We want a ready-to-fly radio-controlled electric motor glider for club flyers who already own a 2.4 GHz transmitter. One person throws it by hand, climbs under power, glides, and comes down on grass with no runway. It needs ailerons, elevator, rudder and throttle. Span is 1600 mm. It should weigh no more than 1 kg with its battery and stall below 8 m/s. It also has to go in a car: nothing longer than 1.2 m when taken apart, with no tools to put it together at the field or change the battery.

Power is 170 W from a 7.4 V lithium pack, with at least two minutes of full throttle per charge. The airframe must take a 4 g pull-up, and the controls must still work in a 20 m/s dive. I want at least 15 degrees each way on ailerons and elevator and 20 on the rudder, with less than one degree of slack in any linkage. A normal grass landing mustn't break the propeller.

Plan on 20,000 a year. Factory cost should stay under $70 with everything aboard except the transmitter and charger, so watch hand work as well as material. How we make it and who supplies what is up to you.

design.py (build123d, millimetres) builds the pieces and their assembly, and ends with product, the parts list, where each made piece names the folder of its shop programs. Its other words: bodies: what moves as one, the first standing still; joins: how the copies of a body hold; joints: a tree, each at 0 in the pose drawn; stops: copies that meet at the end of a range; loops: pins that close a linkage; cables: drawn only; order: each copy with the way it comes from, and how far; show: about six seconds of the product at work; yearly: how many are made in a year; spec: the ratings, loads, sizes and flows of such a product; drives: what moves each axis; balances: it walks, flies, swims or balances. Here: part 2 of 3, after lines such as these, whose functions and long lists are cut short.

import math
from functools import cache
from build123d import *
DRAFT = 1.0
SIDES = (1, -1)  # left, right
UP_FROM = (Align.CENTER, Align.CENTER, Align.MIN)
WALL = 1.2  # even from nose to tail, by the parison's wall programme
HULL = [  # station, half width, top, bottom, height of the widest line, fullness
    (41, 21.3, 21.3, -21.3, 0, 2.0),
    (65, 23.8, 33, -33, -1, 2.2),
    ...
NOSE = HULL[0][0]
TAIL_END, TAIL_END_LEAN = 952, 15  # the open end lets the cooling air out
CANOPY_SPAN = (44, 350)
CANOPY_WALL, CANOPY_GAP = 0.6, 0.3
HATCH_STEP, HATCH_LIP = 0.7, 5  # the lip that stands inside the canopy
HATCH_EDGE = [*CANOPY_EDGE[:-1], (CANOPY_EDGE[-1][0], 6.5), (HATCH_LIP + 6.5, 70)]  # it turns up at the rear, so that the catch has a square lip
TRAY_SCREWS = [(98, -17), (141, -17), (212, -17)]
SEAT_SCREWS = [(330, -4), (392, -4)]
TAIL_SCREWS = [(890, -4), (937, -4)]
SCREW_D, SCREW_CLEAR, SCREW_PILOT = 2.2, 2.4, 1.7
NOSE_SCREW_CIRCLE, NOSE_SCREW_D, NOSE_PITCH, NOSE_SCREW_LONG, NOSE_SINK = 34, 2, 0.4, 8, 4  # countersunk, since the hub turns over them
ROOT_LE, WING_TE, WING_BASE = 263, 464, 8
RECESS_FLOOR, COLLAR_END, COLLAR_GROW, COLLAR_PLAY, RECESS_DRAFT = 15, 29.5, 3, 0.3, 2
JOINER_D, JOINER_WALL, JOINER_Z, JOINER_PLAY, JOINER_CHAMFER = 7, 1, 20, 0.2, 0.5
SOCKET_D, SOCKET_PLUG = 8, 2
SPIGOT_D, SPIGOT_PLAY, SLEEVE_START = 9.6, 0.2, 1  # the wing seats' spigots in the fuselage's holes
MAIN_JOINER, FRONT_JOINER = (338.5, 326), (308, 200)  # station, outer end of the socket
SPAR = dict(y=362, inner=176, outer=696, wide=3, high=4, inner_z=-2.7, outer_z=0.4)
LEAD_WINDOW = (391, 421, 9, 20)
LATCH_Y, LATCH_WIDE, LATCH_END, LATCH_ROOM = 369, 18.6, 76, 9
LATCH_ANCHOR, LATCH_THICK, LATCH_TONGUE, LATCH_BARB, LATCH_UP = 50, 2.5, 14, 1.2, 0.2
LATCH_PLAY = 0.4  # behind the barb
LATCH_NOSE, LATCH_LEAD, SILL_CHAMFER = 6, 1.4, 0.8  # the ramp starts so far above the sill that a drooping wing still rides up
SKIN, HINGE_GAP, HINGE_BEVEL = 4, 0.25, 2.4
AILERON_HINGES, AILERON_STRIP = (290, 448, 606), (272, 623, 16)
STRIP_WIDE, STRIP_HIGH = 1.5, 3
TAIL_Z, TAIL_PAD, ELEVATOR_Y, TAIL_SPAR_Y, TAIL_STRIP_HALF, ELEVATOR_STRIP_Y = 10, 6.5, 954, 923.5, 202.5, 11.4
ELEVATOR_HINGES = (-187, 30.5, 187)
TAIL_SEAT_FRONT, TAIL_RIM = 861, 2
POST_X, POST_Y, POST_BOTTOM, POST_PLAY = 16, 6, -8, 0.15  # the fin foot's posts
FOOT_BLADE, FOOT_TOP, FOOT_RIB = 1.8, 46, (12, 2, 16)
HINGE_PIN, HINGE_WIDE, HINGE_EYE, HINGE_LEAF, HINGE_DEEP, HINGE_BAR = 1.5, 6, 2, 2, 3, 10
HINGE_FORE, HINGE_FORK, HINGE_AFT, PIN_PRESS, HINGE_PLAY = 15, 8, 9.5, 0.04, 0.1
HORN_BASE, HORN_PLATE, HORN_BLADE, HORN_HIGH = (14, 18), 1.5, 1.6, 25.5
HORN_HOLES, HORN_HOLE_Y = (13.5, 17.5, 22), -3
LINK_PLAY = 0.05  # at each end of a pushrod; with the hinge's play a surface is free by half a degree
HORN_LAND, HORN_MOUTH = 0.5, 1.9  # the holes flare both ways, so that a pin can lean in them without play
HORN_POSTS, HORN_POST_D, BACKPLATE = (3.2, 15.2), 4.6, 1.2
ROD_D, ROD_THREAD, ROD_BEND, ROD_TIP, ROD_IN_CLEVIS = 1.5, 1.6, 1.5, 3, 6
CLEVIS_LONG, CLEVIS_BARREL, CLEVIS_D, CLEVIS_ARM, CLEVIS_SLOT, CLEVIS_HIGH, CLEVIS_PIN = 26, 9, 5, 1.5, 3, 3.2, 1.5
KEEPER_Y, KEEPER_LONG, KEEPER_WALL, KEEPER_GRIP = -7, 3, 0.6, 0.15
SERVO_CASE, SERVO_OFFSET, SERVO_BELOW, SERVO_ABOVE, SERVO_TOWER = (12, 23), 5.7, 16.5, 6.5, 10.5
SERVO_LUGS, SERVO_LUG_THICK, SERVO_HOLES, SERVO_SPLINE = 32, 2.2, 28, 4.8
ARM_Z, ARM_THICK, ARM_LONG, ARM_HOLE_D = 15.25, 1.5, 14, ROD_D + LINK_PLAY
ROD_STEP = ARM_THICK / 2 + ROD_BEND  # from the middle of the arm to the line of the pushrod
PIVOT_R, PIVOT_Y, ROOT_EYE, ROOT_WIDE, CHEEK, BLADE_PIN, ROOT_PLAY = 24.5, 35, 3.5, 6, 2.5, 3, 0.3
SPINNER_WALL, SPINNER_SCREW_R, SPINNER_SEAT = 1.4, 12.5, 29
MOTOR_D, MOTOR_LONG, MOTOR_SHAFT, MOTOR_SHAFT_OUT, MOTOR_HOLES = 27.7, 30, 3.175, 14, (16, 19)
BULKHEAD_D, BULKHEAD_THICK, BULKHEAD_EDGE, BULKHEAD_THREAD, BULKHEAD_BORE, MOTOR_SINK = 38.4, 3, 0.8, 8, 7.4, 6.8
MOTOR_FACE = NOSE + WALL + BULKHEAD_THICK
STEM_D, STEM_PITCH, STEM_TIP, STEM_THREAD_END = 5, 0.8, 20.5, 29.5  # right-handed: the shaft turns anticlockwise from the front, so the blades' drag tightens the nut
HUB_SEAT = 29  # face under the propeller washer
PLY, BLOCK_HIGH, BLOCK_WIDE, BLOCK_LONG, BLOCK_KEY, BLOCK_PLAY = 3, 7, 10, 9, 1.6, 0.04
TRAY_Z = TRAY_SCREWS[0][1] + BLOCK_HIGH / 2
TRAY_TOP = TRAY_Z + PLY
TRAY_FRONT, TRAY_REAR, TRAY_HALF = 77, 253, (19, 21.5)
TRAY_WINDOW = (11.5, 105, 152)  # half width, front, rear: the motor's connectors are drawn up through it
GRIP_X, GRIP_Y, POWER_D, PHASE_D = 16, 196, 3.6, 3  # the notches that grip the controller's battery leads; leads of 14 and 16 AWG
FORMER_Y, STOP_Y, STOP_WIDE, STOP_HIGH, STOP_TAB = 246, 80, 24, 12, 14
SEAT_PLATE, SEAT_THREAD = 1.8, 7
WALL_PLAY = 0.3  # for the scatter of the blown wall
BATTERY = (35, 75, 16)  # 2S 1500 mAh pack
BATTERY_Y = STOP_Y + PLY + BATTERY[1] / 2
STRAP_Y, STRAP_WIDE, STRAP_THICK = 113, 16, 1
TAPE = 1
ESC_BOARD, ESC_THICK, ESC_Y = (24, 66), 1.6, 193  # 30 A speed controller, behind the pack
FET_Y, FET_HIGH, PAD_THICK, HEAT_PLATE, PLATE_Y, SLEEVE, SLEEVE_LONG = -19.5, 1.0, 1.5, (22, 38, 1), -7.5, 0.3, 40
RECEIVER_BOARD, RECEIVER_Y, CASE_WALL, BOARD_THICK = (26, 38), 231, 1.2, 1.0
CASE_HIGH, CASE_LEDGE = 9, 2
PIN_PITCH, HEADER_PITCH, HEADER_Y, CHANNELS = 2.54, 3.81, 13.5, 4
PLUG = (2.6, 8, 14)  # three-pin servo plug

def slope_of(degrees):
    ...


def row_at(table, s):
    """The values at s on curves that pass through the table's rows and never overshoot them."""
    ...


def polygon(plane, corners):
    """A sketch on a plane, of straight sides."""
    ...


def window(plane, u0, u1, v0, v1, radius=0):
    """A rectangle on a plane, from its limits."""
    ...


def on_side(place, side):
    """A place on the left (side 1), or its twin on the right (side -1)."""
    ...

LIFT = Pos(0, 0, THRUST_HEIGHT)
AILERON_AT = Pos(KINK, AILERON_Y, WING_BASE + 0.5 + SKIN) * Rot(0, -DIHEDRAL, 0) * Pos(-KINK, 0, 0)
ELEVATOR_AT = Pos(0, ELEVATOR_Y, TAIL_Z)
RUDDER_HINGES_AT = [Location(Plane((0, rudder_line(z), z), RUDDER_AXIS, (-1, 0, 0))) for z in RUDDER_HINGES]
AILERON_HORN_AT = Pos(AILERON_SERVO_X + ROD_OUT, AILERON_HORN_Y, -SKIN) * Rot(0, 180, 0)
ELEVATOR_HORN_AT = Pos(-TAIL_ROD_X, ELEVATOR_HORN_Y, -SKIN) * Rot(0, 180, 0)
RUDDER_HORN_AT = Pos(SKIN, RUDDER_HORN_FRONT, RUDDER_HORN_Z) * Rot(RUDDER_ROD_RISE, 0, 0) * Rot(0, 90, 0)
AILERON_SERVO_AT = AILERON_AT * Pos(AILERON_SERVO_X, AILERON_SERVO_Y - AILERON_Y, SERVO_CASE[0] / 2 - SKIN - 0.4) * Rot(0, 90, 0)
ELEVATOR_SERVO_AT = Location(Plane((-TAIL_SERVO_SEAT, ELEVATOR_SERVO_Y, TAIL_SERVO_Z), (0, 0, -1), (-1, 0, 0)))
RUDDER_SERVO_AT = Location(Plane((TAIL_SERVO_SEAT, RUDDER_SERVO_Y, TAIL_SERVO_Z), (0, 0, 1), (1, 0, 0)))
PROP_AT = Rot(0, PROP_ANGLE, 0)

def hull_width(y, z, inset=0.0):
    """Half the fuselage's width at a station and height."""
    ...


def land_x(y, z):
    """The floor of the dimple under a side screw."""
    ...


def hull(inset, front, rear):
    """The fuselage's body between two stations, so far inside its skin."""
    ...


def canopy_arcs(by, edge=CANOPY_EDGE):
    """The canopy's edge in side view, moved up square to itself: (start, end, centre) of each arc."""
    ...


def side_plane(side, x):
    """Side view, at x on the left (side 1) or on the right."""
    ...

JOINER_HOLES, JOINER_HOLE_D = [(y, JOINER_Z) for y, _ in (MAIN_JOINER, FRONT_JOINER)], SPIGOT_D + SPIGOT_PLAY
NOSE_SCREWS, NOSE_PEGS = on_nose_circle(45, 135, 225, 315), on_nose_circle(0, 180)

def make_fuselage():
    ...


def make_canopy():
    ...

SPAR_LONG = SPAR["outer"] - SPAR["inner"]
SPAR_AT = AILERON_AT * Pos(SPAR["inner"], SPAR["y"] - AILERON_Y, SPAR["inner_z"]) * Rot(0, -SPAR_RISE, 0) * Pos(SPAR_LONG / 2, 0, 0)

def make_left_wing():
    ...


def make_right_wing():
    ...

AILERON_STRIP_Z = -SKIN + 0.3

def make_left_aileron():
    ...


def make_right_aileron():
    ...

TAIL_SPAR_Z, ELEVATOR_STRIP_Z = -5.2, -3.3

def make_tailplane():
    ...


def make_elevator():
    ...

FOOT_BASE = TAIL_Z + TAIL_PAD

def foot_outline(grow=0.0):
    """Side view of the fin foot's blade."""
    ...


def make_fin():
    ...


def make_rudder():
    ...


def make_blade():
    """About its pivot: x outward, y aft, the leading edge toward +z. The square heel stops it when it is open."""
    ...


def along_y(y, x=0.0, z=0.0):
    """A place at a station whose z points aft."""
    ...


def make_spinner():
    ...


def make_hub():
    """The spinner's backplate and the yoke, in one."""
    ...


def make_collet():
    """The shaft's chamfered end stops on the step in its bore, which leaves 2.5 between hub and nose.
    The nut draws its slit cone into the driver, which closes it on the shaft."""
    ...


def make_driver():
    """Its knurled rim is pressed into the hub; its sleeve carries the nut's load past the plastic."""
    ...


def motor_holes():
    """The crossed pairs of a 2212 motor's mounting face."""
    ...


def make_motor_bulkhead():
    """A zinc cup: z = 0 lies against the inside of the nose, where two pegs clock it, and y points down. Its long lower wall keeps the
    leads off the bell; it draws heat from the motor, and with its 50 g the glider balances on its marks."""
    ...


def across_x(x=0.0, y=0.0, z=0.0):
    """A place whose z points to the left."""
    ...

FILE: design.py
def make_hinge_fork():
    half = HINGE_LEAF / 2
    with BuildPart() as fork:
        with BuildSketch():
            add([window(Plane.XY, -HINGE_BAR / 2, HINGE_BAR / 2, -HINGE_FORE - half, -HINGE_FORE + half), window(Plane.XY, -half, half, -HINGE_FORE, 0),
                 window(Plane.XY, -HINGE_WIDE / 2, HINGE_WIDE / 2, -HINGE_FORK, 0)])
        extrude(amount=-HINGE_DEEP)
        with Locations(across_x()):
            Cylinder(HINGE_EYE, HINGE_WIDE)
            Cylinder((HINGE_PIN - PIN_PRESS) / 2, HINGE_WIDE, mode=Mode.SUBTRACT)
        extrude(window(Plane.XY, -half - 0.1, half + 0.1, -HINGE_EYE - 1, HINGE_EYE + 1), 2 * HINGE_DEEP, both=True, mode=Mode.SUBTRACT)
    return fork.part


def make_hinge_tongue():
    half = HINGE_LEAF / 2
    with BuildPart() as tongue:
        with BuildSketch():
            add([window(Plane.XY, -HINGE_BAR / 2, HINGE_BAR / 2, HINGE_AFT - half, HINGE_AFT + half), window(Plane.XY, -half, half, 0, HINGE_AFT)])
        extrude(amount=-HINGE_DEEP)
        with Locations(across_x()):
            Cylinder(HINGE_EYE, HINGE_LEAF)
            Cylinder((HINGE_PIN + HINGE_PLAY) / 2, HINGE_LEAF, mode=Mode.SUBTRACT)
    return tongue.part


def horn_hole():
    side = [(HORN_LAND / 2, (CLEVIS_PIN + LINK_PLAY) / 2), (HORN_BLADE / 2, HORN_MOUTH / 2), (HORN_BLADE / 2, 0)]
    with BuildPart() as hole:
        revolve(polygon(Plane.XY, side + [(-x, r) for x, r in side[::-1]]), Axis.X)
    return hole.part


def make_horn():
    (wide, long), tip = HORN_BASE, HORN_HIGH - HORN_HOLES[-1] - 0.5
    front = HORN_HOLE_Y - tip
    with BuildPart() as horn:
        # the base thins toward its sides, for draft
        extrude(polygon(Plane.YZ, [(0, 0), (long, 0), (long, HORN_PLATE), (0, HORN_PLATE)]), wide / 2, both=True)
        with BuildSketch():
            add(polygon(Plane.XY, [(0, 0), (wide / 2, 0.2), (wide / 2, long - 0.2), (0, long), (-wide / 2, long - 0.2), (-wide / 2, 0.2)]))
            fillet([v for v in vertices() if abs(v.X) > 1], 2)
        extrude(amount=HORN_PLATE, mode=Mode.INTERSECT)
        roof = [(-wide, -1), (wide, -1), (wide, HORN_PLATE - 0.4), (0, HORN_PLATE), (-wide, HORN_PLATE - 0.4)]
        extrude(polygon(Plane.XZ, roof), 2 * long, both=True, mode=Mode.INTERSECT)
        with BuildSketch(Plane.YZ):
            add(polygon(Plane.XY, [(0.6, 1), (long - 1, 1), (long - 1, 2.5), (5, 10), (HORN_HOLE_Y + tip, HORN_HIGH - tip), (front, HORN_HIGH - tip), (front, 11), (0.6, 2.5)]))
            with Locations((HORN_HOLE_Y, HORN_HIGH - tip)):
                Circle(tip)
        extrude(amount=HORN_BLADE / 2, both=True)
        with Locations(*((0, HORN_HOLE_Y, z) for z in HORN_HOLES)):
            add(horn_hole(), mode=Mode.SUBTRACT)
        with Locations(*((0, y, -2 * SKIN) for y in HORN_POSTS)):
            Cone(HORN_POST_D / 2 - 0.1, HORN_POST_D / 2, 2 * SKIN, align=UP_FROM)
            Cylinder(SCREW_PILOT / 2, 2 * SKIN - 0.3, align=UP_FROM, mode=Mode.SUBTRACT)
    return horn.part


def make_backplate():
    """Drawn at its horn's place."""
    wide, long = HORN_BASE
    with BuildPart() as plate:
        extrude(window(Plane.XY.offset(-2 * SKIN), -wide / 2, wide / 2, 0, long, 2), -BACKPLATE)
        chamfer(plate.faces().sort_by(Axis.Z)[0].edges(), 0.4)
        with Locations(*((0, y, -2 * SKIN) for y in HORN_POSTS)):
            Cylinder(SCREW_CLEAR / 2, 4 * BACKPLATE, mode=Mode.SUBTRACT)
    return plate.part


def make_clevis():
    """A snap clevis about its pin, which lies along x; the pushrod comes from -y. The pin is moulded on one arm, and its head
    snaps through the other: a thumbnail opens it, to screw it along the rod or to take another hole."""
    slot, out, eye, neck = CLEVIS_SLOT / 2, CLEVIS_SLOT / 2 + CLEVIS_ARM, 2.1, CLEVIS_BARREL - CLEVIS_LONG
    with BuildPart() as clevis:
        with Locations(along_y(-CLEVIS_LONG)):
            Cylinder(CLEVIS_D / 2, CLEVIS_BARREL, align=UP_FROM)
        fillet(clevis.edges().filter_by(GeomType.CIRCLE), 1.2)
        arm = [(0, neck - 1.5), (1.6, neck - 1.5), (out, neck + 7), (out, 0), (slot, 0), (slot, neck + 7), (0.6, neck + 1.5), (0, neck + 1.5)]
        extrude(polygon(Plane.XY, arm + [(-x, y) for x, y in arm[-2:0:-1]]), CLEVIS_HIGH / 2, both=True)
        with Locations(*(across_x(s * (slot + CLEVIS_ARM / 2)) for s in SIDES)):
            Cylinder(eye, CLEVIS_ARM)
        with Locations(across_x(slot)):
            Cylinder(CLEVIS_PIN / 2 + 0.05, CLEVIS_ARM, align=UP_FROM, mode=Mode.SUBTRACT)
        with Locations(across_x(-slot)):
            Cylinder(CLEVIS_PIN / 2, slot + out + 0.1, align=UP_FROM)
        with Locations(across_x(out + 0.1)):
            Cone(CLEVIS_PIN / 2 + 0.12, CLEVIS_PIN / 2 - 0.25, 0.7, align=UP_FROM)
        with Locations(along_y(-CLEVIS_LONG)):
            Cylinder(ROD_THREAD / 2, ROD_IN_CLEVIS + 2, align=UP_FROM, mode=Mode.SUBTRACT)
    return clevis.part


def make_clevis_keeper():
    """A ring of silicone tube, stretched over both arms so that they stay shut."""
    half = CLEVIS_SLOT / 2 + CLEVIS_ARM
    with BuildPart() as keeper:
        with BuildSketch(Plane.XZ.offset(-KEEPER_Y)):
            RectangleRounded(2 * (half + KEEPER_WALL), CLEVIS_HIGH + 2 * KEEPER_WALL, KEEPER_WALL)
            Rectangle(2 * (half - KEEPER_GRIP), CLEVIS_HIGH - 2 * KEEPER_GRIP, mode=Mode.SUBTRACT)
        extrude(amount=KEEPER_LONG)
    return keeper.part


def linkage(servo, turn, horn, hole, inward):
    """The places of a servo's arm, its pushrod and the clevis, and the length of the pushrod."""
    arm = servo * Rot(0, 0, turn)
    eye, pin = (arm * Pos(0, ARM_LONG, ARM_Z)).position, (horn * Pos(0, HORN_HOLE_Y, hole)).position
    step = Plane(servo).z_dir * (-1 if inward else 1)
    run = pin - eye - step * ROD_STEP
    way, axle = run.normalized(), Plane(horn).x_dir
    return dict(servo=servo, arm=arm, horn=horn, rod=Location(Plane(eye, way.cross(step), step)), clevis=Location(Plane(pin, axle, axle.cross(way))),
                long=round(run.length - CLEVIS_LONG + ROD_IN_CLEVIS, 1))


LEFT_LINK = linkage(AILERON_SERVO_AT, -90, AILERON_AT * AILERON_HORN_AT, HORN_HOLES[1], False)
LINKS = {
    "left aileron": LEFT_LINK,
    "right aileron": {key: on_side(at, -1) if key != "long" else at for key, at in LEFT_LINK.items()},
    "elevator": linkage(ELEVATOR_SERVO_AT, 90, ELEVATOR_AT * ELEVATOR_HORN_AT, HORN_HOLES[1], True),
    "rudder": linkage(RUDDER_SERVO_AT, 90, RUDDER_HORN_AT, HORN_HOLES[2], True),
}
ROD_THREAD_LONG = 9


def pushrod(long):
    """Wire with a Z-bend through the servo's arm, at the origin, and a rolled thread at its far end."""
    with BuildPart() as rod:
        with BuildLine(Plane.YZ) as path:
            FilletPolyline((-ROD_BEND - ROD_TIP, -ROD_STEP), (0, -ROD_STEP), (0, ROD_STEP), (long - ROD_THREAD_LONG, ROD_STEP), radius=ROD_BEND)
        with BuildSketch(along_y(-ROD_BEND - ROD_TIP, z=-ROD_STEP)):
            Circle(ROD_D / 2)
        sweep(path=path.wire())
        with Locations(along_y(long - ROD_THREAD_LONG, z=ROD_STEP)):
            Cylinder(ROD_THREAD / 2, ROD_THREAD_LONG, align=UP_FROM)
    return rod.part


def make_aileron_pushrod():
    return pushrod(LEFT_LINK["long"])


def make_elevator_pushrod():
    return pushrod(LINKS["elevator"]["long"])


def make_rudder_pushrod():
    return pushrod(LINKS["rudder"]["long"])


# ---- Wing joint

SEAT_FACE = RECESS_FLOOR - WALL
SEAT_BACK = SEAT_FACE - SEAT_PLATE


def make_wing_latch():
    """x outboard from the centreline, z up from the wing's underside. A thumb lifts the barb off the seat."""
    half, tongue, top, catch = LATCH_WIDE / 2, LATCH_TONGUE / 2, LATCH_UP + LATCH_THICK, SEAT_BACK - LATCH_PLAY
    tip = catch - LATCH_NOSE
    plan = [(tip, tongue - 1.5), (catch, tongue), (COLLAR_END, tongue), (COLLAR_END + 2.5, half), (LATCH_END, half)]
    with BuildPart() as latch:
        extrude(polygon(Plane.XY.offset(LATCH_UP), plan + [(x, -y) for x, y in plan[::-1]]), LATCH_THICK, dir=(0, 0, 1))
        # the anchor, cored from above
        extrude(window(Plane.XY.offset(top), LATCH_ANCHOR, LATCH_END, -half, half), LATCH_ROOM - top, taper=DRAFT)
        with BuildSketch(Plane.XZ):  # the spring arm's rounded root
            add(window(Plane.XY, LATCH_ANCHOR - 1.5, LATCH_ANCHOR + 1, top, top + 1.5))
            with Locations((LATCH_ANCHOR - 1.5, top + 1.5)):
                Circle(1.5, mode=Mode.SUBTRACT)
        extrude(amount=half - 0.1, both=True)
        for y0, y1 in ((-half + 1.8, -0.8), (0.8, half - 1.8)):
            core = extrude(window(Plane.XY.offset(top), LATCH_ANCHOR + 1.8, LATCH_END - 1.8, y0, y1, 1.5), LATCH_ROOM, taper=-DRAFT, mode=Mode.PRIVATE)
            add(core.fillet(0.8, core.faces().sort_by(Axis.Z)[0].edges()), mode=Mode.SUBTRACT)
        extrude(window(Plane.XZ, tip, catch, LATCH_UP - LATCH_BARB, LATCH_UP), tongue - 1.5, both=True)
        ramp = [(tip, LATCH_UP + LATCH_LEAD), (tip, LATCH_UP - LATCH_BARB), (catch - 0.6, LATCH_UP - LATCH_BARB)]
        extrude(polygon(Plane.XZ, ramp), tongue, both=True, mode=Mode.SUBTRACT)
        with Locations(*((COLLAR_END + 5 + 2.5 * k, 0, LATCH_UP - 0.2) for k in range(3))):  # grip for the thumb
            Box(1.2, 10, 0.4)
    return latch.part


def joiner_sleeve():
    """Along z from the centreline. Its outer end is a spigot, and both mouths have a lead-in."""
    bore, spigot, end, edge = (JOINER_D + JOINER_PLAY) / 2, SPIGOT_D / 2, RECESS_FLOOR - 0.1, 0.3
    side = [(bore + 0.12 + edge, SLEEVE_START), (bore + 1.5, SLEEVE_START), (bore + 1.7, SEAT_BACK), (spigot, SEAT_BACK), (spigot, end - edge), (spigot - edge, end),
            (bore + edge, end), (bore, end - edge), (bore, SEAT_BACK), (bore + 0.12, SLEEVE_START + edge)]
    with BuildPart() as sleeve:
        revolve(polygon(Plane.XZ, side), Axis.Z)
    return sleeve.part


def make_left_wing_seat():
    """Lies inside the recess's floor, and two spigots find the holes there: sleeves for the joiners, the latch's catch, and bosses for two side screws."""
    front, rear, low = FRONT_JOINER[0] - 9, LEAD_WINDOW[0] - 3, SEAT_SCREWS[0][1] - 4
    bore, sill, gap = (JOINER_D + JOINER_PLAY) / 2, WING_BASE + LATCH_UP - 0.1, LATCH_TONGUE / 2 + 0.4
    with BuildPart() as seat:
        with BuildSketch(Plane.YZ.offset(SEAT_BACK)):
            add(polygon(Plane.XY, [(front, low), (SEAT_SCREWS[1][0] + 5, low), (SEAT_SCREWS[1][0] + 5, 2), (rear, 6), (rear, 21), (MAIN_JOINER[0] + 8, JOINER_Z + 8), (front, JOINER_Z + 8)]))
            fillet(vertices(), 2)
            add(window(Plane.XY, LATCH_Y - gap, LATCH_Y + gap, sill, WING_BASE + 7), mode=Mode.SUBTRACT)
        extrude(amount=SEAT_PLATE)
        lead_in = [(SEAT_FACE - SILL_CHAMFER, sill), (SEAT_FACE, sill), (SEAT_FACE, sill - SILL_CHAMFER)]
        extrude(polygon(Plane.XZ.offset(-LATCH_Y), lead_in), gap, both=True, mode=Mode.SUBTRACT)
        with Locations(*(across_x(0, y, z) for y, z in JOINER_HOLES)):
            add(joiner_sleeve())
            Cylinder(bore, SEAT_FACE, align=UP_FROM, mode=Mode.SUBTRACT)
        (y0, z), (y1, _) = SEAT_SCREWS
        extrude(window(Plane.YZ.offset(SEAT_FACE), y0, y1, z - 0.65, z + 0.65), 7, taper=DRAFT)
        for y, z in SEAT_SCREWS:
            reach = land_x(y, z) - WALL
            with Locations(across_x(SEAT_FACE, y, z)):
                Cone(2.7, 2.45, reach - SEAT_FACE, align=UP_FROM)
            with Locations(across_x(SEAT_BACK, y, z)):
                Cone(1.4, 1.25, reach - SEAT_BACK - SEAT_THREAD, align=UP_FROM, mode=Mode.SUBTRACT)
                Cylinder(SCREW_PILOT / 2, reach, align=UP_FROM, mode=Mode.SUBTRACT)
    return seat.part


def make_right_wing_seat():
    with BuildPart() as seat:
        add(make_left_wing_seat().mirror(Plane.YZ))
    return seat.part


def joiner_half(socket_end):
    return socket_end - SOCKET_PLUG - 0.5


def joiner(socket_end):
    with BuildPart() as tube:
        with BuildSketch(Plane.YZ):
            Circle(JOINER_D / 2)
            Circle(JOINER_D / 2 - JOINER_WALL, mode=Mode.SUBTRACT)
        extrude(amount=joiner_half(socket_end), both=True)
        chamfer([end.outer_wire().edge() for end in tube.faces().filter_by(Axis.X)], JOINER_CHAMFER)
    return tube.part


def make_main_joiner():
    return joiner(MAIN_JOINER[1])


def make_front_joiner():
    return joiner(FRONT_JOINER[1])


def socket(end):
    """Glass-fibre tube, plugged at its outer end, with a lead-in at its mouth."""
    bore = (JOINER_D + JOINER_PLAY) / 2
    side = [(RECESS_FLOOR, bore + 0.3), (RECESS_FLOOR, SOCKET_D / 2), (end, SOCKET_D / 2), (end, 0), (end - SOCKET_PLUG, 0), (end - SOCKET_PLUG, bore), (RECESS_FLOOR + 0.6, bore)]
    with BuildPart() as tube:
        revolve(polygon(Plane.XY, side), Axis.X)
    return tube.part


def make_main_socket():
    return socket(MAIN_JOINER[1])


def make_front_socket():
    return socket(FRONT_JOINER[1])


def carbon_strip(long, wide=STRIP_WIDE, high=STRIP_HIGH):
    with BuildPart() as strip:
        Box(long, wide, high, align=UP_FROM)
    return strip.part


def make_wing_spar():
    return carbon_strip(SPAR_LONG, SPAR["wide"], SPAR["high"])


def make_aileron_stiffener():
    return carbon_strip(AILERON_STRIP[1] - AILERON_STRIP[0])


def make_tail_spar():
    return carbon_strip(2 * TAIL_STRIP_HALF)


# ---- Tail seat and fin foot

TAIL_SEAT_TOP = TAIL_Z - TAIL_PAD
SOCKET_DEEP, SOCKET_HALF = TAIL_RIM - POST_BOTTOM - 0.5, (POST_X / 2 + POST_PLAY, POST_Y / 2 + POST_PLAY)


def post_sockets():
    """The sockets for the fin foot's posts, and the cores of the ribs beside them."""
    half_x, half_y = SOCKET_HALF
    with BuildPart() as sockets:
        for y, _ in TAIL_SCREWS:
            extrude(window(Plane.XY.offset(TAIL_RIM - SOCKET_DEEP), -half_x, half_x, y - half_y, y + half_y), SOCKET_DEEP + 3, taper=-0.6)
        for y, z in TAIL_SCREWS:
            for x0, x1 in ((half_x + 1.4, half_x + 4.2), (-half_x - 4.2, -half_x - 1.4)):
                extrude(window(Plane.XY.offset(z + SCREW_CLEAR), x0, x1, y - 0.8, y + 0.8), SOCKET_DEEP, taper=-0.6)
    return sockets.part.solids()


def tail_seat_windows():
    """They keep the tail light."""
    (front, _), (rear, _) = TAIL_SCREWS
    with BuildPart() as windows:
        for limits in ((2.5, 12, front + 7, rear - 7), (-12, -2.5, front + 7, rear - 7), (-9, 9, TAIL_SEAT_FRONT + 7, front - 7)):
            extrude(window(Plane.XY.offset(TAIL_RIM), *limits, 2), 3)
    return windows.part.solids()


def make_tail_seat():
    """Closes the boom under the tailplane, and takes the fin foot's posts."""
    stations = (TAIL_SEAT_FRONT + 3.5, 870, 876, 882, 900, 920, 936, 943, TAIL_END - 1)
    rim = [(round(hull_width(y, TAIL_RIM), 1), y) for y in stations]
    (half_x, half_y), under = SOCKET_HALF, Plane.XY.offset(TAIL_RIM)
    with BuildPart() as seat:
        extrude(polygon(under, rim + [(-x, y) for x, y in rim[::-1]]), TAIL_SEAT_TOP - TAIL_RIM, dir=(0, 0, 1))
        extrude(window(under, -0.6, 0.6, TAIL_SCREWS[0][0], TAIL_SCREWS[1][0]), -5, taper=DRAFT)
        for y, z in TAIL_SCREWS:
            reach = land_x(y, z) - WALL - WALL_PLAY
            extrude(window(under, -half_x - 1.6, half_x + 1.6, y - half_y - 1.6, y + half_y + 1.6), -SOCKET_DEEP, taper=0.6)
            extrude(window(under, -reach, reach, y - 2.25, y + 2.25), -SOCKET_DEEP, taper=0.6)
            with Locations(across_x(0, y, z)):
                Cylinder(SCREW_CLEAR / 2, 2 * reach + 1, mode=Mode.SUBTRACT)
        add([*post_sockets(), *tail_seat_windows()], mode=Mode.SUBTRACT)
    return seat.part


def foot_rib(y):
    """It carries the fin's side load from the blade down to a post."""
    wide, thick, high = FOOT_RIB
    with BuildPart() as rib:
        extrude(window(Plane.YZ, y - thick / 2, y + thick / 2, FOOT_BASE - 1, FOOT_BASE + high + 1), wide / 2, both=True, taper=0.6)
        side = [(wide / 2, FOOT_BASE - 0.5), (wide / 2, FOOT_BASE), (FOOT_BLADE / 2 - 0.2, FOOT_BASE + high)]
        extrude(polygon(Plane.XZ.offset(-y), side + [(-x, z) for x, z in side[::-1]]), thick, both=True, mode=Mode.INTERSECT)
    return rib.part


def make_fin_foot():
    """A ribbed blade glued in the fin, and two posts that pass through the tailplane and take the side screws."""
    base = FOOT_BASE
    with BuildPart() as foot:
        with BuildSketch(Plane.YZ):
            add(polygon(Plane.XY, foot_outline()))
            with Locations(*((y, (base + FOOT_TOP) / 2) for y in (903, 924))):
                Circle(8.5, mode=Mode.SUBTRACT)
        extrude(amount=FOOT_BLADE / 2, both=True)
        for y, z in TAIL_SCREWS:
            extrude(window(Plane.YZ, y - POST_Y / 2, y + POST_Y / 2, POST_BOTTOM, base), POST_X / 2, both=True, taper=0.6)
            for side in SIDES:
                extrude(window(side_plane(side, 0.9), y - 1.4, y + 1.4, z + 3, base - 2), side * POST_X / 2, taper=-0.6, mode=Mode.SUBTRACT)
            with Locations(across_x(0, y, z), across_x(0, y, z) * Rot(180, 0, 0)):
                Cone(SCREW_PILOT / 2 - 0.04, SCREW_PILOT / 2 + 0.04, POST_X / 2, align=UP_FROM, mode=Mode.SUBTRACT)
            add(foot_rib(y))
    return foot.part


# ---- Canopy fittings

def crown(y, inset):
    """The top of the fuselage at a station, so far inside its skin."""
    rate = (row_at(HULL, y + 1)[1] - row_at(HULL, y - 1)[1]) / 2
    return row_at(HULL, y)[1] - inset * math.hypot(1, rate)


CLIP_WIDE, CLIP_THICK = 6, 1.5


def make_canopy_tongue():
    """Glued in the canopy; it reaches forward under the hatch's lip."""
    under = HATCH_STEP + WALL + 0.5
    side = [(82, 0), (68, 0), (65, under), (55, under), (54, under + CLIP_THICK), (66, under + CLIP_THICK), (69.5, CANOPY_WALL + 2), (82, CANOPY_WALL + 2)]
    with BuildPart() as tongue:
        extrude(polygon(Plane.YZ, [(y, crown(y, inset)) for y, inset in side]), CLIP_WIDE / 2, both=True)
        add(hull(CANOPY_WALL, *CANOPY_SPAN), mode=Mode.INTERSECT)
    return tongue.part


def rear_lip():
    """The foremost point of the hatch's rear lip."""
    _, end, centre = canopy_arcs(HATCH_LIP, HATCH_EDGE)[-1]
    z = crown(end[0], HATCH_STEP + WALL)
    return centre[0] + math.sqrt(math.dist(end, centre) ** 2 - (z - centre[1]) ** 2), z


CATCH_BARB, CATCH_THICK, CATCH_GAP, CATCH_RAMP = 1.5, 2, 0.5, 25  # the ramp's angle to the pull
CATCH_BEND, CATCH_DROP = 4.5, 20  # deep, so that a pull doesn't spread it under the lip
TAB_HIGH, TAB_HOOK, TAB_TRAVEL = 4.5, 1.6, 2.6


def tab_slot_limits():
    back = rear_lip()[0] - CATCH_GAP
    return -CLIP_WIDE / 2 - 1, CLIP_WIDE / 2 + 1, back - CATCH_THICK - TAB_TRAVEL, back + TAB_HOOK + 0.5


def make_canopy_catch():
    """A hairpin spring glued in the canopy; its barb snaps under the rear lip. Its free leg stands out as a hooked tab: a finger pushes it
    forward with 1.5 N and lifts the canopy by it. The ramp holds a pull of 3 to 8 N on the canopy, and then lets go."""
    (y, z), t, bend, drop = rear_lip(), CATCH_THICK, CATCH_BEND, CATCH_DROP
    back, ramp, top = y - CATCH_GAP, slope_of(CATCH_RAMP), crown(y, 0) + TAB_HIGH
    front, tip = back - 2 * bend, z - 0.1 - CATCH_BARB / ramp
    with BuildPart() as catch:
        with BuildSketch(Plane.YZ):
            with Locations((back - bend, z - drop)):
                Circle(bend)
                Circle(bend - t, mode=Mode.SUBTRACT)
                Rectangle(2 * bend, bend, align=(Align.CENTER, Align.MIN), mode=Mode.SUBTRACT)
            add(polygon(Plane.XY, [(front, z - drop), (front + t, z - drop), (front + t, crown(front, 0)), (front - 14, crown(front - 14, 0)),
                                   (front - 14, crown(front - 14, CANOPY_WALL + t)), (front, crown(front, CANOPY_WALL + t))]))
        extrude(amount=CLIP_WIDE / 2, both=True)
        add(hull(CANOPY_WALL, *CANOPY_SPAN), mode=Mode.INTERSECT)
        barb = [(back, tip - 5), (y + CATCH_BARB, tip - 0.6), (y + CATCH_BARB, tip), (back, z - 0.1 + CATCH_GAP / ramp)]
        tab = [(back, top - 2), (back + TAB_HOOK, top - 1.2), (back + TAB_HOOK, top - 0.3), (back + TAB_HOOK - 0.3, top), (back - t + 0.8, top), (back - t, top - 0.8)]
        extrude(polygon(Plane.YZ, [(back - t, z - drop), (back, z - drop), *barb, *tab]), CLIP_WIDE / 2, both=True)
    return catch.part


# ---- Tray

def block_x(y, z):
    return land_x(y, z) - WALL - BLOCK_PLAY


def make_tray_block():
    """A screw boss under a shelf, whose key lies in a notch of the tray; x = 0 bears on the inside of a side screw's dimple."""
    with BuildPart() as block:
        extrude(window(Plane.YZ.offset(-BLOCK_LONG), -BLOCK_WIDE / 2, BLOCK_WIDE / 2, BLOCK_HIGH / 2 - 1.6, BLOCK_HIGH / 2), BLOCK_LONG - 1, taper=0.6)
        extrude(window(Plane.YZ.offset(-BLOCK_LONG), -BLOCK_KEY / 2, BLOCK_KEY / 2, BLOCK_HIGH / 2 - 1, BLOCK_HIGH / 2 + PLY - 0.5), BLOCK_LONG - 3, taper=0.6)
        with Locations(across_x(-BLOCK_LONG)):
            Cone(2.5, 2.4, BLOCK_LONG, align=UP_FROM)
            Cylinder(SCREW_PILOT / 2, BLOCK_LONG, align=UP_FROM, mode=Mode.SUBTRACT)
    return block.part


FORMER_TAB = 20


def tab_slot(wide, y):
    return window(Plane.XY, -wide / 2 - 0.1, wide / 2 + 0.1, y - PLY / 2 - 0.1, y + PLY / 2 + 0.1)


def tray_plan():
    (front, rear), (half, *ends) = TRAY_HALF, TRAY_WINDOW
    side = [(front - 3, TRAY_FRONT), (front, TRAY_FRONT + 3), (rear, ends[0]), (rear, TRAY_REAR - 3), (rear - 3, TRAY_REAR)]
    with BuildSketch() as plan:
        add(polygon(Plane.XY, side + [(-x, y) for x, y in side[::-1]]))
        add([tab_slot(FORMER_TAB, FORMER_Y), tab_slot(STOP_TAB, STOP_Y + PLY / 2), window(Plane.XY, -half, half, *ends, 4)], mode=Mode.SUBTRACT)
        with Locations(*((s * (GRIP_X + BLOCK_LONG), GRIP_Y) for s in SIDES)):
            SlotCenterToCenter(2 * BLOCK_LONG, POWER_D, mode=Mode.SUBTRACT)
        with Locations(*((s * block_x(y, z), y) for y, z in TRAY_SCREWS for s in SIDES)):  # for the blocks' keys
            Rectangle(2 * BLOCK_LONG, BLOCK_KEY + 0.2, mode=Mode.SUBTRACT)
    return plan.sketch


def make_tray():
    with BuildPart() as tray:
        extrude(tray_plan(), PLY, dir=(0, 0, 1))
    return tray.part


def former_plan():
    side = [(round(min(hull_width(FORMER_Y + s, z, WALL + WALL_PLAY) for s in (-2, 2)), 1), z) for z in (-35, -32, -29)]
    with BuildSketch() as plan:
        with BuildLine():
            ThreePointArc(*side)
            Polyline(side[-1], (TRAY_HALF[1], TRAY_Z), (FORMER_TAB / 2, TRAY_Z), (FORMER_TAB / 2, TRAY_TOP), (0, TRAY_TOP), (0, side[0][1]), side[0])
        make_face()
        mirror(about=Plane.YZ)
        with Locations((0, -24)):  # cooling air
            SlotOverall(30, 11, mode=Mode.SUBTRACT)
    return plan.sketch


def make_former():
    with BuildPart() as former:
        extrude(former_plan(), PLY, dir=(0, 0, 1))
    return former.part


def battery_stop_plan():
    """Keeps the pack off the motor's bell."""
    top = TRAY_TOP + STOP_HIGH
    side = [(STOP_TAB / 2, TRAY_Z), (STOP_TAB / 2, TRAY_TOP), (STOP_WIDE / 2, TRAY_TOP), (STOP_WIDE / 2, top)]
    with BuildSketch() as plan:
        add(polygon(Plane.XY, side + [(-x, z) for x, z in side[::-1]]))
        fillet(plan.vertices().group_by(Axis.Y)[-1], 2)
    return plan.sketch


def make_battery_stop():
    with BuildPart() as stop:
        extrude(battery_stop_plan(), PLY, dir=(0, 0, 1))
    return stop.part


# ---- Receiver and stabiliser

CASE_INSIDE = (RECEIVER_BOARD[0] + 0.4, RECEIVER_BOARD[1] + 0.4)
BOARD_Z = CASE_WALL + CASE_LEDGE
HEADERS = [((k - (CHANNELS - 1) / 2) * HEADER_PITCH, HEADER_Y) for k in range(CHANNELS)]
BOARD_CORNERS = [(sx * (RECEIVER_BOARD[0] / 2 - 1.3), sy * (RECEIVER_BOARD[1] / 2 - 1.3)) for sx in (1, -1) for sy in (1, -1)]
AERIAL_AT, BIND_AT, LAMP_AT = (-8, -16), (8.5, 4), (10, 10.6)
PIN_HOLE, AERIAL_HOLE = 1, 0.6


def make_receiver_board():
    with BuildPart() as board:
        with BuildSketch():
            RectangleRounded(*RECEIVER_BOARD, 1)
            with Locations(*((x, y + k * PIN_PITCH) for x, y in HEADERS for k in (-1, 0, 1))):
                Circle(PIN_HOLE / 2, mode=Mode.SUBTRACT)
            with Locations(AERIAL_AT):
                Circle(AERIAL_HOLE / 2, mode=Mode.SUBTRACT)
        extrude(amount=BOARD_THICK)
    return board.part


def make_receiver_case():
    wide, long = CASE_INSIDE
    with BuildPart() as case:
        with BuildSketch():
            RectangleRounded(wide + 2 * CASE_WALL, long + 2 * CASE_WALL, 1 + CASE_WALL)
        extrude(amount=CASE_HIGH, taper=-DRAFT)
        with BuildSketch(Plane.XY.offset(CASE_WALL)):
            RectangleRounded(wide, long, 1)
        extrude(amount=CASE_HIGH, taper=-DRAFT, mode=Mode.SUBTRACT)
        fillet(case.faces().filter_by(Axis.Z).sort_by(Axis.Z)[1].edges(), 0.5)
        with Locations(*((x + math.copysign(0.4, x), y + math.copysign(0.4, y), CASE_WALL) for x, y in BOARD_CORNERS)):  # the board lies on these
            Cylinder(1.4, CASE_LEDGE, align=UP_FROM)
    return case.part

def make_receiver_lid():
    """Drawn on its case. Four pegs locate it and hold the board down; the window keys the plugs."""
    wide, long = (v + 2 * CASE_WALL + 2 * CASE_HIGH * slope_of(DRAFT) for v in CASE_INSIDE)
    half = (HEADERS[-1][0] + PLUG[0] / 2 + 0.4, PLUG[1] / 2 + 0.4)
    with BuildPart() as lid:
        with BuildSketch(Plane.XY.offset(CASE_HIGH)):
            RectangleRounded(wide, long, 1 + CASE_WALL)
            add(window(Plane.XY, -half[0], half[0], HEADER_Y - half[1], HEADER_Y + half[1]), mode=Mode.SUBTRACT)
            with Locations(AERIAL_AT, BIND_AT, LAMP_AT):
                Circle(1.25, mode=Mode.SUBTRACT)
        extrude(amount=CASE_WALL)
        with Locations(*((x, y, BOARD_Z + BOARD_THICK) for x, y in BOARD_CORNERS)):
            Cone(1.0, 1.2, CASE_HIGH - BOARD_Z - BOARD_THICK, align=UP_FROM)
    return lid.part


# ---- Speed controller

PLATE_Z, HEAT_PLATE_R = ESC_THICK + FET_HIGH + PAD_THICK, 2
MOTOR_PADS = [(x, 2.8 - ESC_BOARD[1] / 2) for x in (-7.4, 0, 7.4)]
BATTERY_PADS = [(x, ESC_BOARD[1] / 2 - 3.2) for x in (-8.8, 8.8)]
SIGNAL_PADS_AT, POWER_HOLE = (0, ESC_BOARD[1] / 2 - 2), 2


def make_controller_board():
    with BuildPart() as board:
        with BuildSketch():
            RectangleRounded(*ESC_BOARD, 1)
            with Locations(*MOTOR_PADS, *BATTERY_PADS):
                Circle(POWER_HOLE / 2, mode=Mode.SUBTRACT)
            with Locations(SIGNAL_PADS_AT), GridLocations(PIN_PITCH, 1, 3, 1):
                Circle(PIN_HOLE / 2, mode=Mode.SUBTRACT)
        extrude(amount=ESC_THICK)
    return board.part


def make_heat_plate():
    """Lies on the transistors, their drivers and the processor, all of one height. The thermal pad covers its whole underside, and insulates it."""
    wide, long, thick = HEAT_PLATE
    with BuildPart() as plate:
        with BuildSketch():
            RectangleRounded(wide, long, HEAT_PLATE_R)
        extrude(amount=thick)
    return plate.part


# ---- Bought parts

def screw(d, long, head_d, head_high, top_d, point):
    """A round-headed screw with a cross recess; its origin is under the head."""
    tip = [(0, -long), (0.2, -long), (d / 2, -long + point)] if point > d / 2 else [(0, -long), (d / 2 - point, -long), (d / 2, -long + point)]
    with BuildPart() as part:
        with BuildSketch(Plane.XZ):
            with BuildLine():
                Polyline((top_d / 2, head_high), (0, head_high), *tip, (d / 2, 0), (head_d / 2, 0), (head_d / 2, 0.45 * head_high))
                RadiusArc((head_d / 2, 0.45 * head_high), (top_d / 2, head_high), -head_high)
            make_face()
        revolve(axis=Axis.Z)
        with Locations((0, 0, head_high)):
            Box(0.55 * head_d, 0.13 * head_d, head_high, mode=Mode.SUBTRACT)
            Box(0.13 * head_d, 0.55 * head_d, head_high, mode=Mode.SUBTRACT)
    return part.part


def tapping_screw(long):
    return screw(SCREW_D, long, 4.2, 1.83, 2.6, 1.76)


def make_short_screw():
    return tapping_screw(8)


def make_side_screw():
    return tapping_screw(9.5)


def make_tail_screw():
    return tapping_screw(13)


def sunk_screw(d, long, head_d):
    """A countersunk screw; its origin is the middle of the head's top."""
    side = [(0, 0), (head_d / 2, 0), (d / 2, (d - head_d) / 2), (d / 2, 0.12 * d - long), (0.38 * d, -long), (0, -long)]
    with BuildPart() as part:
        revolve(polygon(Plane.XZ, side), Axis.Z)
    return part.part


def make_motor_screw():
    with BuildPart() as part:
        add(sunk_screw(3, 8, 6.72))
        with BuildSketch():
            RegularPolygon(1, 6, major_radius=False)
        extrude(amount=-1.1, mode=Mode.SUBTRACT)
    return part.part


def make_nose_screw():
    with BuildPart() as part:
        add(sunk_screw(NOSE_SCREW_D, NOSE_SCREW_LONG, NOSE_SINK))
        Box(2, 0.5, 1.6, mode=Mode.SUBTRACT)
        Box(0.5, 2, 1.6, mode=Mode.SUBTRACT)
    return part.part


def make_blade_pin():
    return screw(BLADE_PIN, 16, 5.6, 2.4, 3.4, 0.36)


def nut(d, flats, high, collar=0.0):
    with BuildPart() as part:
        with BuildSketch():
            RegularPolygon(flats / 2, 6, major_radius=False)
        extrude(amount=high)
        if collar:
            with Locations((0, 0, high)):
                Cone(0.47 * flats, 0.4 * flats, collar, align=UP_FROM)
        Cylinder(d / 2, 3 * high, mode=Mode.SUBTRACT)
    return part.part


def make_propeller_nut():
    return nut(STEM_D, 8, 4.7)


def make_blade_nut():
    return nut(BLADE_PIN, 5.5, 2.4, 1.6)


def ring(bore, outside, long):
    with BuildPart() as part:
        Cylinder(outside / 2, long, align=UP_FROM)
        Cylinder(bore / 2, long, align=UP_FROM, mode=Mode.SUBTRACT)
    return part.part


WASHER_THICK = 1


def make_propeller_washer():
    return ring(5.3, 10, WASHER_THICK)


def make_pin():
    with BuildPart() as pin:
        Cylinder(HINGE_PIN / 2, HINGE_WIDE, align=UP_FROM)
        chamfer(pin.edges().filter_by(GeomType.CIRCLE), 0.15)
    return pin.part


# The motor: z = 0 is its mounting face, and the shaft stands out toward -z.
MOTOR_BASE, STATOR_D, STATOR_FROM, STATOR_LONG, TUBE_D, BEARING = 5, 22, 9, 12, 9.5, (7.94, 3.57)
TEETH, MAGNETS = 12, 14


def make_motor_base():
    with BuildPart() as base:
        Cylinder(MOTOR_D / 2, MOTOR_BASE, align=UP_FROM)
        chamfer(base.edges().sort_by(Axis.Z)[0], 1.5)
        Cylinder(TUBE_D / 2, STATOR_FROM + STATOR_LONG, align=UP_FROM)
        Cylinder(BEARING[0] / 2, MOTOR_LONG, align=UP_FROM, mode=Mode.SUBTRACT)
        with BuildSketch():
            with Locations(*motor_holes()):
                Circle(1.5)
            with PolarLocations(9.8, 4):
                SlotOverall(6.5, 4.6, rotation=90)
        extrude(amount=MOTOR_BASE, mode=Mode.SUBTRACT)
    return base.part


def stator_section():
    with BuildSketch(Plane.XY.offset(STATOR_FROM)) as section:
        Circle(STATOR_D / 2)
        Circle(STATOR_D / 2 - 0.8, mode=Mode.SUBTRACT)
        with PolarLocations(STATOR_D / 2, TEETH, 180 / TEETH):
            Rectangle(3, 1.4, mode=Mode.SUBTRACT)
        with PolarLocations(8, TEETH):
            Rectangle(5, 1.5)
        Circle(TUBE_D / 2 + 1.3)
        Circle(TUBE_D / 2, mode=Mode.SUBTRACT)
    return section.sketch


def make_motor_stator():
    with BuildPart() as stator:
        extrude(stator_section(), STATOR_LONG)
    return stator.part


def make_motor_windings():
    with BuildPart() as windings:
        with BuildSketch(Plane.YZ.offset(6.3)):
            with Locations((0, STATOR_FROM + STATOR_LONG / 2)):
                RectangleRounded(3.2, STATOR_LONG + 3.6, 1.4)
                Rectangle(1.5, STATOR_LONG, mode=Mode.SUBTRACT)
        coil = extrude(amount=3.6, mode=Mode.PRIVATE)
        with PolarLocations(0, TEETH):
            add(coil)
        with Locations((0, 0, STATOR_FROM - 2.2)):  # the wires that link the coils
            add(ring(13.4, 16.4, 1))
    return windings.part


def make_motor_bell():
    r, can, top = MOTOR_D / 2, MOTOR_D / 2 - 0.9, MOTOR_LONG - 2
    side = [(can, MOTOR_BASE + 0.8), (r, MOTOR_BASE + 0.8), (r, top - 4.5), (r - 3.5, top), (4, top), (4, MOTOR_LONG), (MOTOR_SHAFT / 2, MOTOR_LONG),
            (MOTOR_SHAFT / 2, STATOR_FROM + STATOR_LONG + 0.1), (2.5, STATOR_FROM + STATOR_LONG + 0.1), (4, top - 2), (r - 4, top - 2), (can, top - 4.8)]
    with BuildPart() as bell:
        revolve(polygon(Plane.XZ, side), Axis.Z)
        with BuildSketch(Plane.XY.offset(top - 3)):
            with PolarLocations(7.6, 5):
                Circle(2.5)
        extrude(amount=4, mode=Mode.SUBTRACT)
        with BuildSketch(Plane.XY.offset(STATOR_FROM)):
            with PolarLocations(STATOR_D / 2 + 1.2, MAGNETS):
                Rectangle(1.8, 4)
        extrude(amount=STATOR_LONG)
    return bell.part


def make_motor_shaft():
    with BuildPart() as shaft:
        with Locations((0, 0, -MOTOR_SHAFT_OUT)):
            Cylinder(MOTOR_SHAFT / 2, MOTOR_SHAFT_OUT + MOTOR_LONG, align=UP_FROM)
        chamfer(shaft.edges().sort_by(Axis.Z)[0], 0.3)
        with Locations((0, 0, -0.65)):  # its clip
            Cylinder(2.8, 0.6, align=UP_FROM)
    return shaft.part


def make_motor_bearing():
    return ring(MOTOR_SHAFT + 0.03, *BEARING)


def make_servo_case():
    wide, long = SERVO_CASE
    with BuildPart() as case:
        extrude(window(Plane.XY.offset(-SERVO_BELOW), -wide / 2, wide / 2, -SERVO_OFFSET - long / 2, -SERVO_OFFSET + long / 2, 1), SERVO_BELOW + SERVO_ABOVE)
        with BuildSketch():
            with Locations((0, -SERVO_OFFSET)):
                RectangleRounded(wide, SERVO_LUGS, 0.5)
                with GridLocations(1, SERVO_HOLES, 1, 2):
                    Circle(SCREW_D / 2 + 0.05, mode=Mode.SUBTRACT)
        extrude(amount=SERVO_LUG_THICK)
        with BuildSketch():
            Circle(wide / 2 - 0.3)
            with Locations((0, -6)):
                Circle(2.6)
        extrude(amount=SERVO_TOWER)
        with Locations((0, 0, SERVO_TOWER - 5)):
            Cylinder(SERVO_SPLINE / 2 + 0.05, 6, align=UP_FROM, mode=Mode.SUBTRACT)
    return case.part


def make_servo_output():
    """The splined shaft with the arm and its screw; the arm points along y."""
    with BuildPart() as output:
        with Locations((0, 0, SERVO_TOWER - 4.95)):
            Cylinder(SERVO_SPLINE / 2, 8, align=UP_FROM)
        with Locations((0, 0, SERVO_TOWER + 0.4)):
            Cylinder(3.5, ARM_Z + ARM_THICK / 2 - SERVO_TOWER - 0.4, align=UP_FROM)
        with BuildSketch(Plane.XY.offset(ARM_Z)):
            add(polygon(Plane.XY, [(3, 0), (2.1, ARM_LONG), (-2.1, ARM_LONG), (-3, 0)]))
            with Locations((0, ARM_LONG)):
                Circle(2.1)
            with Locations(*((0, ARM_LONG - 3 * k) for k in range(3))):
                Circle(ARM_HOLE_D / 2, mode=Mode.SUBTRACT)
        extrude(amount=ARM_THICK / 2, both=True)
        with Locations((0, 0, ARM_Z + ARM_THICK / 2)):
            Cone(1.9, 1.4, 1.1, align=UP_FROM)
    return output.part


def slab(wide, long, high, edge=0.0):
    with BuildPart() as part:
        Box(wide, long, high, align=UP_FROM)
        if edge:
            fillet(part.edges().filter_by(Axis.Y), edge)
    return part.part


def make_battery():
    return slab(*BATTERY, 2)


def make_battery_strap():
    """A hook-and-loop band round the pack and the tray; z = 0 is the tray's underside."""
    half, high = BATTERY[0] / 2, PLY + BATTERY[2]
    side = [(TRAY_HALF[1], 0), (TRAY_HALF[1], PLY), (half - 0.2, high)]
    inside = side + [(-x, z) for x, z in side[::-1]]
    with BuildPart() as strap:
        with BuildSketch(Plane.XZ):
            add(polygon(Plane.XY, inside))
            offset(amount=STRAP_THICK)
            add(polygon(Plane.XY, inside), mode=Mode.SUBTRACT)
            add(window(Plane.XY, -half + 5, half - 5, high + STRAP_THICK, high + 2 * STRAP_THICK))
        extrude(amount=STRAP_WIDE / 2, both=True)
    return strap.part


def make_thermal_pad():
    return slab(*HEAT_PLATE[:2], PAD_THICK)


SHRUNK = 0.15  # the sleeve's grip on the edges of the board and the plate


def make_controller_sleeve():
    """Heat-shrink tube, as it lies round the board and the heat plate."""
    half, plate = ESC_BOARD[0] / 2 - SHRUNK, HEAT_PLATE[0] / 2 - SHRUNK
    side = [(half, 0), (half, ESC_THICK), (plate + SHRUNK, PLATE_Z), (plate, PLATE_Z + SHRUNK), (plate, PLATE_Z + HEAT_PLATE[2])]
    inside = side + [(-x, z) for x, z in side[::-1]]
    with BuildPart() as sleeve:
        with BuildSketch(Plane.XZ.offset(-PLATE_Y)):
            add(polygon(Plane.XY, inside))
            offset(amount=SLEEVE)
            add(polygon(Plane.XY, inside), mode=Mode.SUBTRACT)
        extrude(amount=SLEEVE_LONG / 2, both=True)
    return sleeve.part


def make_mounting_tape():
    return slab(18, 32, TAPE)


BALANCE_PLUG = (9.8, 7.5, 4)  # JST XH, three poles


def make_balance_plug():
    return slab(*BALANCE_PLUG, 0.5)


HEADER_HIGH, HEADER_PIN, CONTACT = 2.5, 0.64, 1.6
POLES = [Pos(0, k * PIN_PITCH, 0) for k in (-1, 0, 1)]


def make_servo_header():
    """The strip that carries three pins; z = 0 is the top of the board."""
    with BuildPart() as header:
        Box(2.5, 3 * PIN_PITCH, HEADER_HIGH, align=UP_FROM)
        with Locations(*POLES):
            Box(HEADER_PIN, HEADER_PIN, HEADER_HIGH, align=UP_FROM, mode=Mode.SUBTRACT)
    return header.part


def make_header_pin():
    with BuildPart() as pin:
        with Locations((0, 0, -BOARD_THICK - 0.8)):
            Box(HEADER_PIN, HEADER_PIN, BOARD_THICK + 0.8 + 8.5, align=UP_FROM)
        chamfer(pin.edges().group_by(Axis.Z)[-1], 0.2)
    return pin.part


def make_aerial():
    """A quarter-wave wire, stripped at its foot; z = 0 is the top of the board."""
    with BuildPart() as aerial:
        Cylinder(0.55, 31, align=UP_FROM)
        with Locations((0, 0, -BOARD_THICK - 0.5)):
            Cylinder(0.25, BOARD_THICK + 0.5, align=UP_FROM)
    return aerial.part


def make_servo_plug():
    with BuildPart() as plug:
        Box(*PLUG, align=UP_FROM)
        chamfer(plug.edges().filter_by(Axis.Z).group_by(Axis.X)[-1], 0.6)  # its key
        with Locations(*POLES):
            Box(CONTACT, CONTACT, PLUG[2], align=UP_FROM, mode=Mode.SUBTRACT)
    return plug.part


def make_plug_contact():
    """Crimped on its core at the top; its socket grips the header's pin."""
    with BuildPart() as contact:
        Box(CONTACT, CONTACT, PLUG[2], align=UP_FROM)
        Box(HEADER_PIN - 0.02, HEADER_PIN - 0.02, 7, align=UP_FROM, mode=Mode.SUBTRACT)
    return contact.part


COUPLING = (10.5, 24, 4)


def make_lead_coupling():
    """A servo plug in the socket of an extension lead; along y."""
    wide, long, high = COUPLING
    with BuildPart() as coupling:
        with Locations((0, -long / 2, 0)):
            Box(wide, long - 6, high, align=(Align.CENTER, Align.MIN, Align.CENTER))
        Box(PLUG[1], long, PLUG[0])
    return coupling.part


BULLET = (5, 16)


def make_bullet_connector():
    with BuildPart() as bullet:
        with Locations(along_y(0)):
            Cylinder(BULLET[0] / 2, BULLET[1])
        chamfer(bullet.edges().filter_by(GeomType.CIRCLE), 0.8)
    return bullet.part


XT60 = (15.6, 24, 8)


def make_battery_connector():
    """A mated XT60 pair, upright."""
    wide, long, thick = XT60
    with BuildPart() as pair:
        Box(wide, thick, long, align=UP_FROM)
        chamfer(pair.edges().filter_by(Axis.Z).group_by(Axis.X)[-1], 2.4)
        with Locations((0, thick / 2, long / 2)):
            Box(wide, 0.8, 0.6, mode=Mode.SUBTRACT)
    return pair.part


# ---- Where everything sits

SURFACES = list(LINKS)
HINGES_AT = [*(on_side(AILERON_AT * Pos(h, 0, 0), s) for s in SIDES for h in AILERON_HINGES), *(ELEVATOR_AT * Pos(h, 0, 0) for h in ELEVATOR_HINGES), *RUDDER_HINGES_AT]
MOTOR_AT = along_y(MOTOR_FACE)
BLADES_AT = [PROP_AT * Rot(0, a, 0) * Pos(PIVOT_R, PIVOT_Y, 0) for a in (0, 180)]
YOKE_HALF = (ROOT_WIDE + ROOT_PLAY) / 2 + CHEEK
ESC_AT = Pos(0, ESC_Y, TRAY_Z - TAPE - SLEEVE) * Rot(0, 180, 0)
RECEIVER_AT = Pos(0, RECEIVER_Y, TRAY_TOP + TAPE)
HEADERS_AT = [RECEIVER_AT * Pos(x, y, BOARD_Z + BOARD_THICK) for x, y in HEADERS]
BULLETS_AT = [Pos(-x, 129, TRAY_Z - 4) for x, _ in MOTOR_PADS]
COUPLINGS_AT = [Pos(s * 5.7, 452, -4) for s in SIDES]
BATTERY_REAR, BATTERY_MIDDLE, POWER_BEND = BATTERY_Y + BATTERY[1] / 2, TRAY_TOP + BATTERY[2] / 2, 11
XT60_AT = Pos(0, BATTERY_REAR + POWER_BEND, BATTERY_MIDDLE + POWER_BEND)
BALANCE_PLUG_AT = Pos(12, BATTERY_REAR - 8, TRAY_TOP + BATTERY[2] + 4)
FLIP = Rot(180, 0, 0)


def side_screws_at(screws):
    return [on_side(across_x(land_x(y, z), y, z), s) for s in SIDES for y, z in screws]


SHORT_SCREWS_AT = [link["horn"] * Pos(0, y, -2 * SKIN - BACKPLATE) * FLIP for link in LINKS.values() for y in HORN_POSTS]
SIDE_SCREWS_AT = [*side_screws_at(TRAY_SCREWS), *side_screws_at(SEAT_SCREWS), *(PROP_AT * along_y(SPINNER_SEAT, z=s * SPINNER_SCREW_R) * FLIP for s in SIDES)]

if __name__ == "__main__":
    fork, tongue, pin, horn, backplate, clevis = make_hinge_fork(), make_hinge_tongue(), make_pin(), make_horn(), make_backplate(), make_clevis()
    short_screw, side_screw, tail_screw, motor_screw = make_short_screw(), make_side_screw(), make_tail_screw(), make_motor_screw()
    servo_case, servo_output, links = make_servo_case(), make_servo_output(), LINKS.values()
    assembly = Compound(children=[
        LIFT * make_fuselage(),  # Fuselage-1
        LIFT * make_canopy(),  # Canopy-1
        LIFT * make_canopy_tongue(),  # Canopy tongue-1
        LIFT * make_canopy_catch(),  # Canopy catch-1
        LIFT * make_left_wing(),  # Left wing-1
        LIFT * make_right_wing(),  # Right wing-1
        LIFT * AILERON_AT * make_left_aileron(),  # Left aileron-1
        LIFT * on_side(AILERON_AT, -1) * make_right_aileron(),  # Right aileron-1
        *[LIFT * Location((0, MAIN_JOINER[0], JOINER_Z), (0, 0, a)) * make_main_socket() for a in (0, 180)],  # Main socket
        *[LIFT * Location((0, FRONT_JOINER[0], JOINER_Z), (0, 0, a)) * make_front_socket() for a in (0, 180)],  # Front socket
        *[LIFT * on_side(SPAR_AT, s) * make_wing_spar() for s in SIDES],  # Wing spar
        *[LIFT * on_side(AILERON_AT * Pos(sum(AILERON_STRIP[:2]) / 2, AILERON_STRIP[2], AILERON_STRIP_Z), s) * make_aileron_stiffener() for s in SIDES],  # Aileron stiffener
        *[LIFT * Location((0, LATCH_Y, WING_BASE), (0, 0, a)) * make_wing_latch() for a in (0, 180)],  # Wing latch
        LIFT * make_left_wing_seat(),  # Left wing seat-1
        LIFT * make_right_wing_seat(),  # Right wing seat-1
        LIFT * Pos(0, MAIN_JOINER[0], JOINER_Z) * make_main_joiner(),  # Main joiner-1
        LIFT * Pos(0, FRONT_JOINER[0], JOINER_Z) * make_front_joiner(),  # Front joiner-1
        LIFT * ELEVATOR_AT * make_tailplane(),  # Tailplane-1
        LIFT * ELEVATOR_AT * make_elevator(),  # Elevator-1
        *[LIFT * ELEVATOR_AT * Pos(0, y, z) * make_tail_spar() for y, z in ((TAIL_SPAR_Y - ELEVATOR_Y, TAIL_SPAR_Z), (ELEVATOR_STRIP_Y, ELEVATOR_STRIP_Z))],  # Tail spar
        LIFT * make_fin(),  # Fin-1
        LIFT * make_rudder(),  # Rudder-1
        LIFT * make_tail_seat(),  # Tail seat-1
        LIFT * make_fin_foot(),  # Fin foot-1
        *[LIFT * at * fork for at in HINGES_AT],  # Hinge fork
        *[LIFT * at * tongue for at in HINGES_AT],  # Hinge tongue
        *[LIFT * at * across_x(-HINGE_WIDE / 2) * pin for at in HINGES_AT],  # Pin
        *[LIFT * link["horn"] * horn for link in links],  # Horn
        *[LIFT * link["horn"] * backplate for link in links],  # Backplate
        *[LIFT * LINKS[name]["clevis"] * clevis for name in SURFACES[:2]],  # Clevis
        *[LIFT * LINKS[name]["clevis"] * clevis for name in SURFACES[2:]],  # Tail clevis
        *[LIFT * link["clevis"] * make_clevis_keeper() for link in links],  # Clevis keeper
        *[LIFT * LINKS[name]["rod"] * make_aileron_pushrod() for name in SURFACES[:2]],  # Aileron pushrod
        LIFT * LINKS["elevator"]["rod"] * make_elevator_pushrod(),  # Elevator pushrod-1
        LIFT * LINKS["rudder"]["rod"] * make_rudder_pushrod(),  # Rudder pushrod-1
        *[LIFT * link["servo"] * servo_case for link in links],  # Servo case
        *[LIFT * link["arm"] * servo_output for link in links],  # Servo output
        *[LIFT * at * short_screw for at in SHORT_SCREWS_AT],  # Short screw
        *[LIFT * at * side_screw for at in SIDE_SCREWS_AT],  # Side screw
        *[LIFT * at * tail_screw for at in side_screws_at(TAIL_SCREWS)],  # Tail screw
        LIFT * along_y(NOSE + WALL) * make_motor_bulkhead(),  # Motor bulkhead-1
        *[LIFT * along_y(NOSE, x, z) * FLIP * make_nose_screw() for x, z in NOSE_SCREWS],  # Nose screw
        *[LIFT * MOTOR_AT * Pos(x, y, -BULKHEAD_THICK) * FLIP * motor_screw for x, y in motor_holes()],  # Motor screw
        LIFT * MOTOR_AT * make_motor_base(),  # Motor base-1
        LIFT * MOTOR_AT * make_motor_stator(),  # Motor stator-1
        LIFT * MOTOR_AT * make_motor_windings(),  # Motor windings-1
        *[LIFT * MOTOR_AT * Pos(0, 0, z) * make_motor_bearing() for z in (0, STATOR_FROM + STATOR_LONG - BEARING[1])],  # Motor bearing
        LIFT * MOTOR_AT * make_motor_bell(),  # Motor bell-1
        LIFT * MOTOR_AT * make_motor_shaft(),  # Motor shaft-1
        LIFT * PROP_AT * make_collet(),  # Collet-1
        LIFT * PROP_AT * make_driver(),  # Driver-1
        LIFT * PROP_AT * make_hub(),  # Hub-1
        LIFT * PROP_AT * along_y(HUB_SEAT - WASHER_THICK) * make_propeller_washer(),  # Propeller washer-1
        LIFT * PROP_AT * along_y(HUB_SEAT - WASHER_THICK) * FLIP * make_propeller_nut(),  # Propeller nut-1
        LIFT * PROP_AT * make_spinner(),  # Spinner-1
        *[LIFT * at * make_blade() for at in BLADES_AT],  # Blade
        *[LIFT * at * Pos(0, 0, YOKE_HALF) * make_blade_pin() for at in BLADES_AT],  # Blade pin
        *[LIFT * at * Pos(0, 0, -YOKE_HALF) * FLIP * make_blade_nut() for at in BLADES_AT],  # Blade nut
        *[LIFT * Location((s * block_x(y, z), y, z), (0, 0, 90 - 90 * s)) * make_tray_block() for s in SIDES for y, z in TRAY_SCREWS],  # Tray block
        LIFT * Pos(0, 0, TRAY_Z) * make_tray(),  # Tray-1
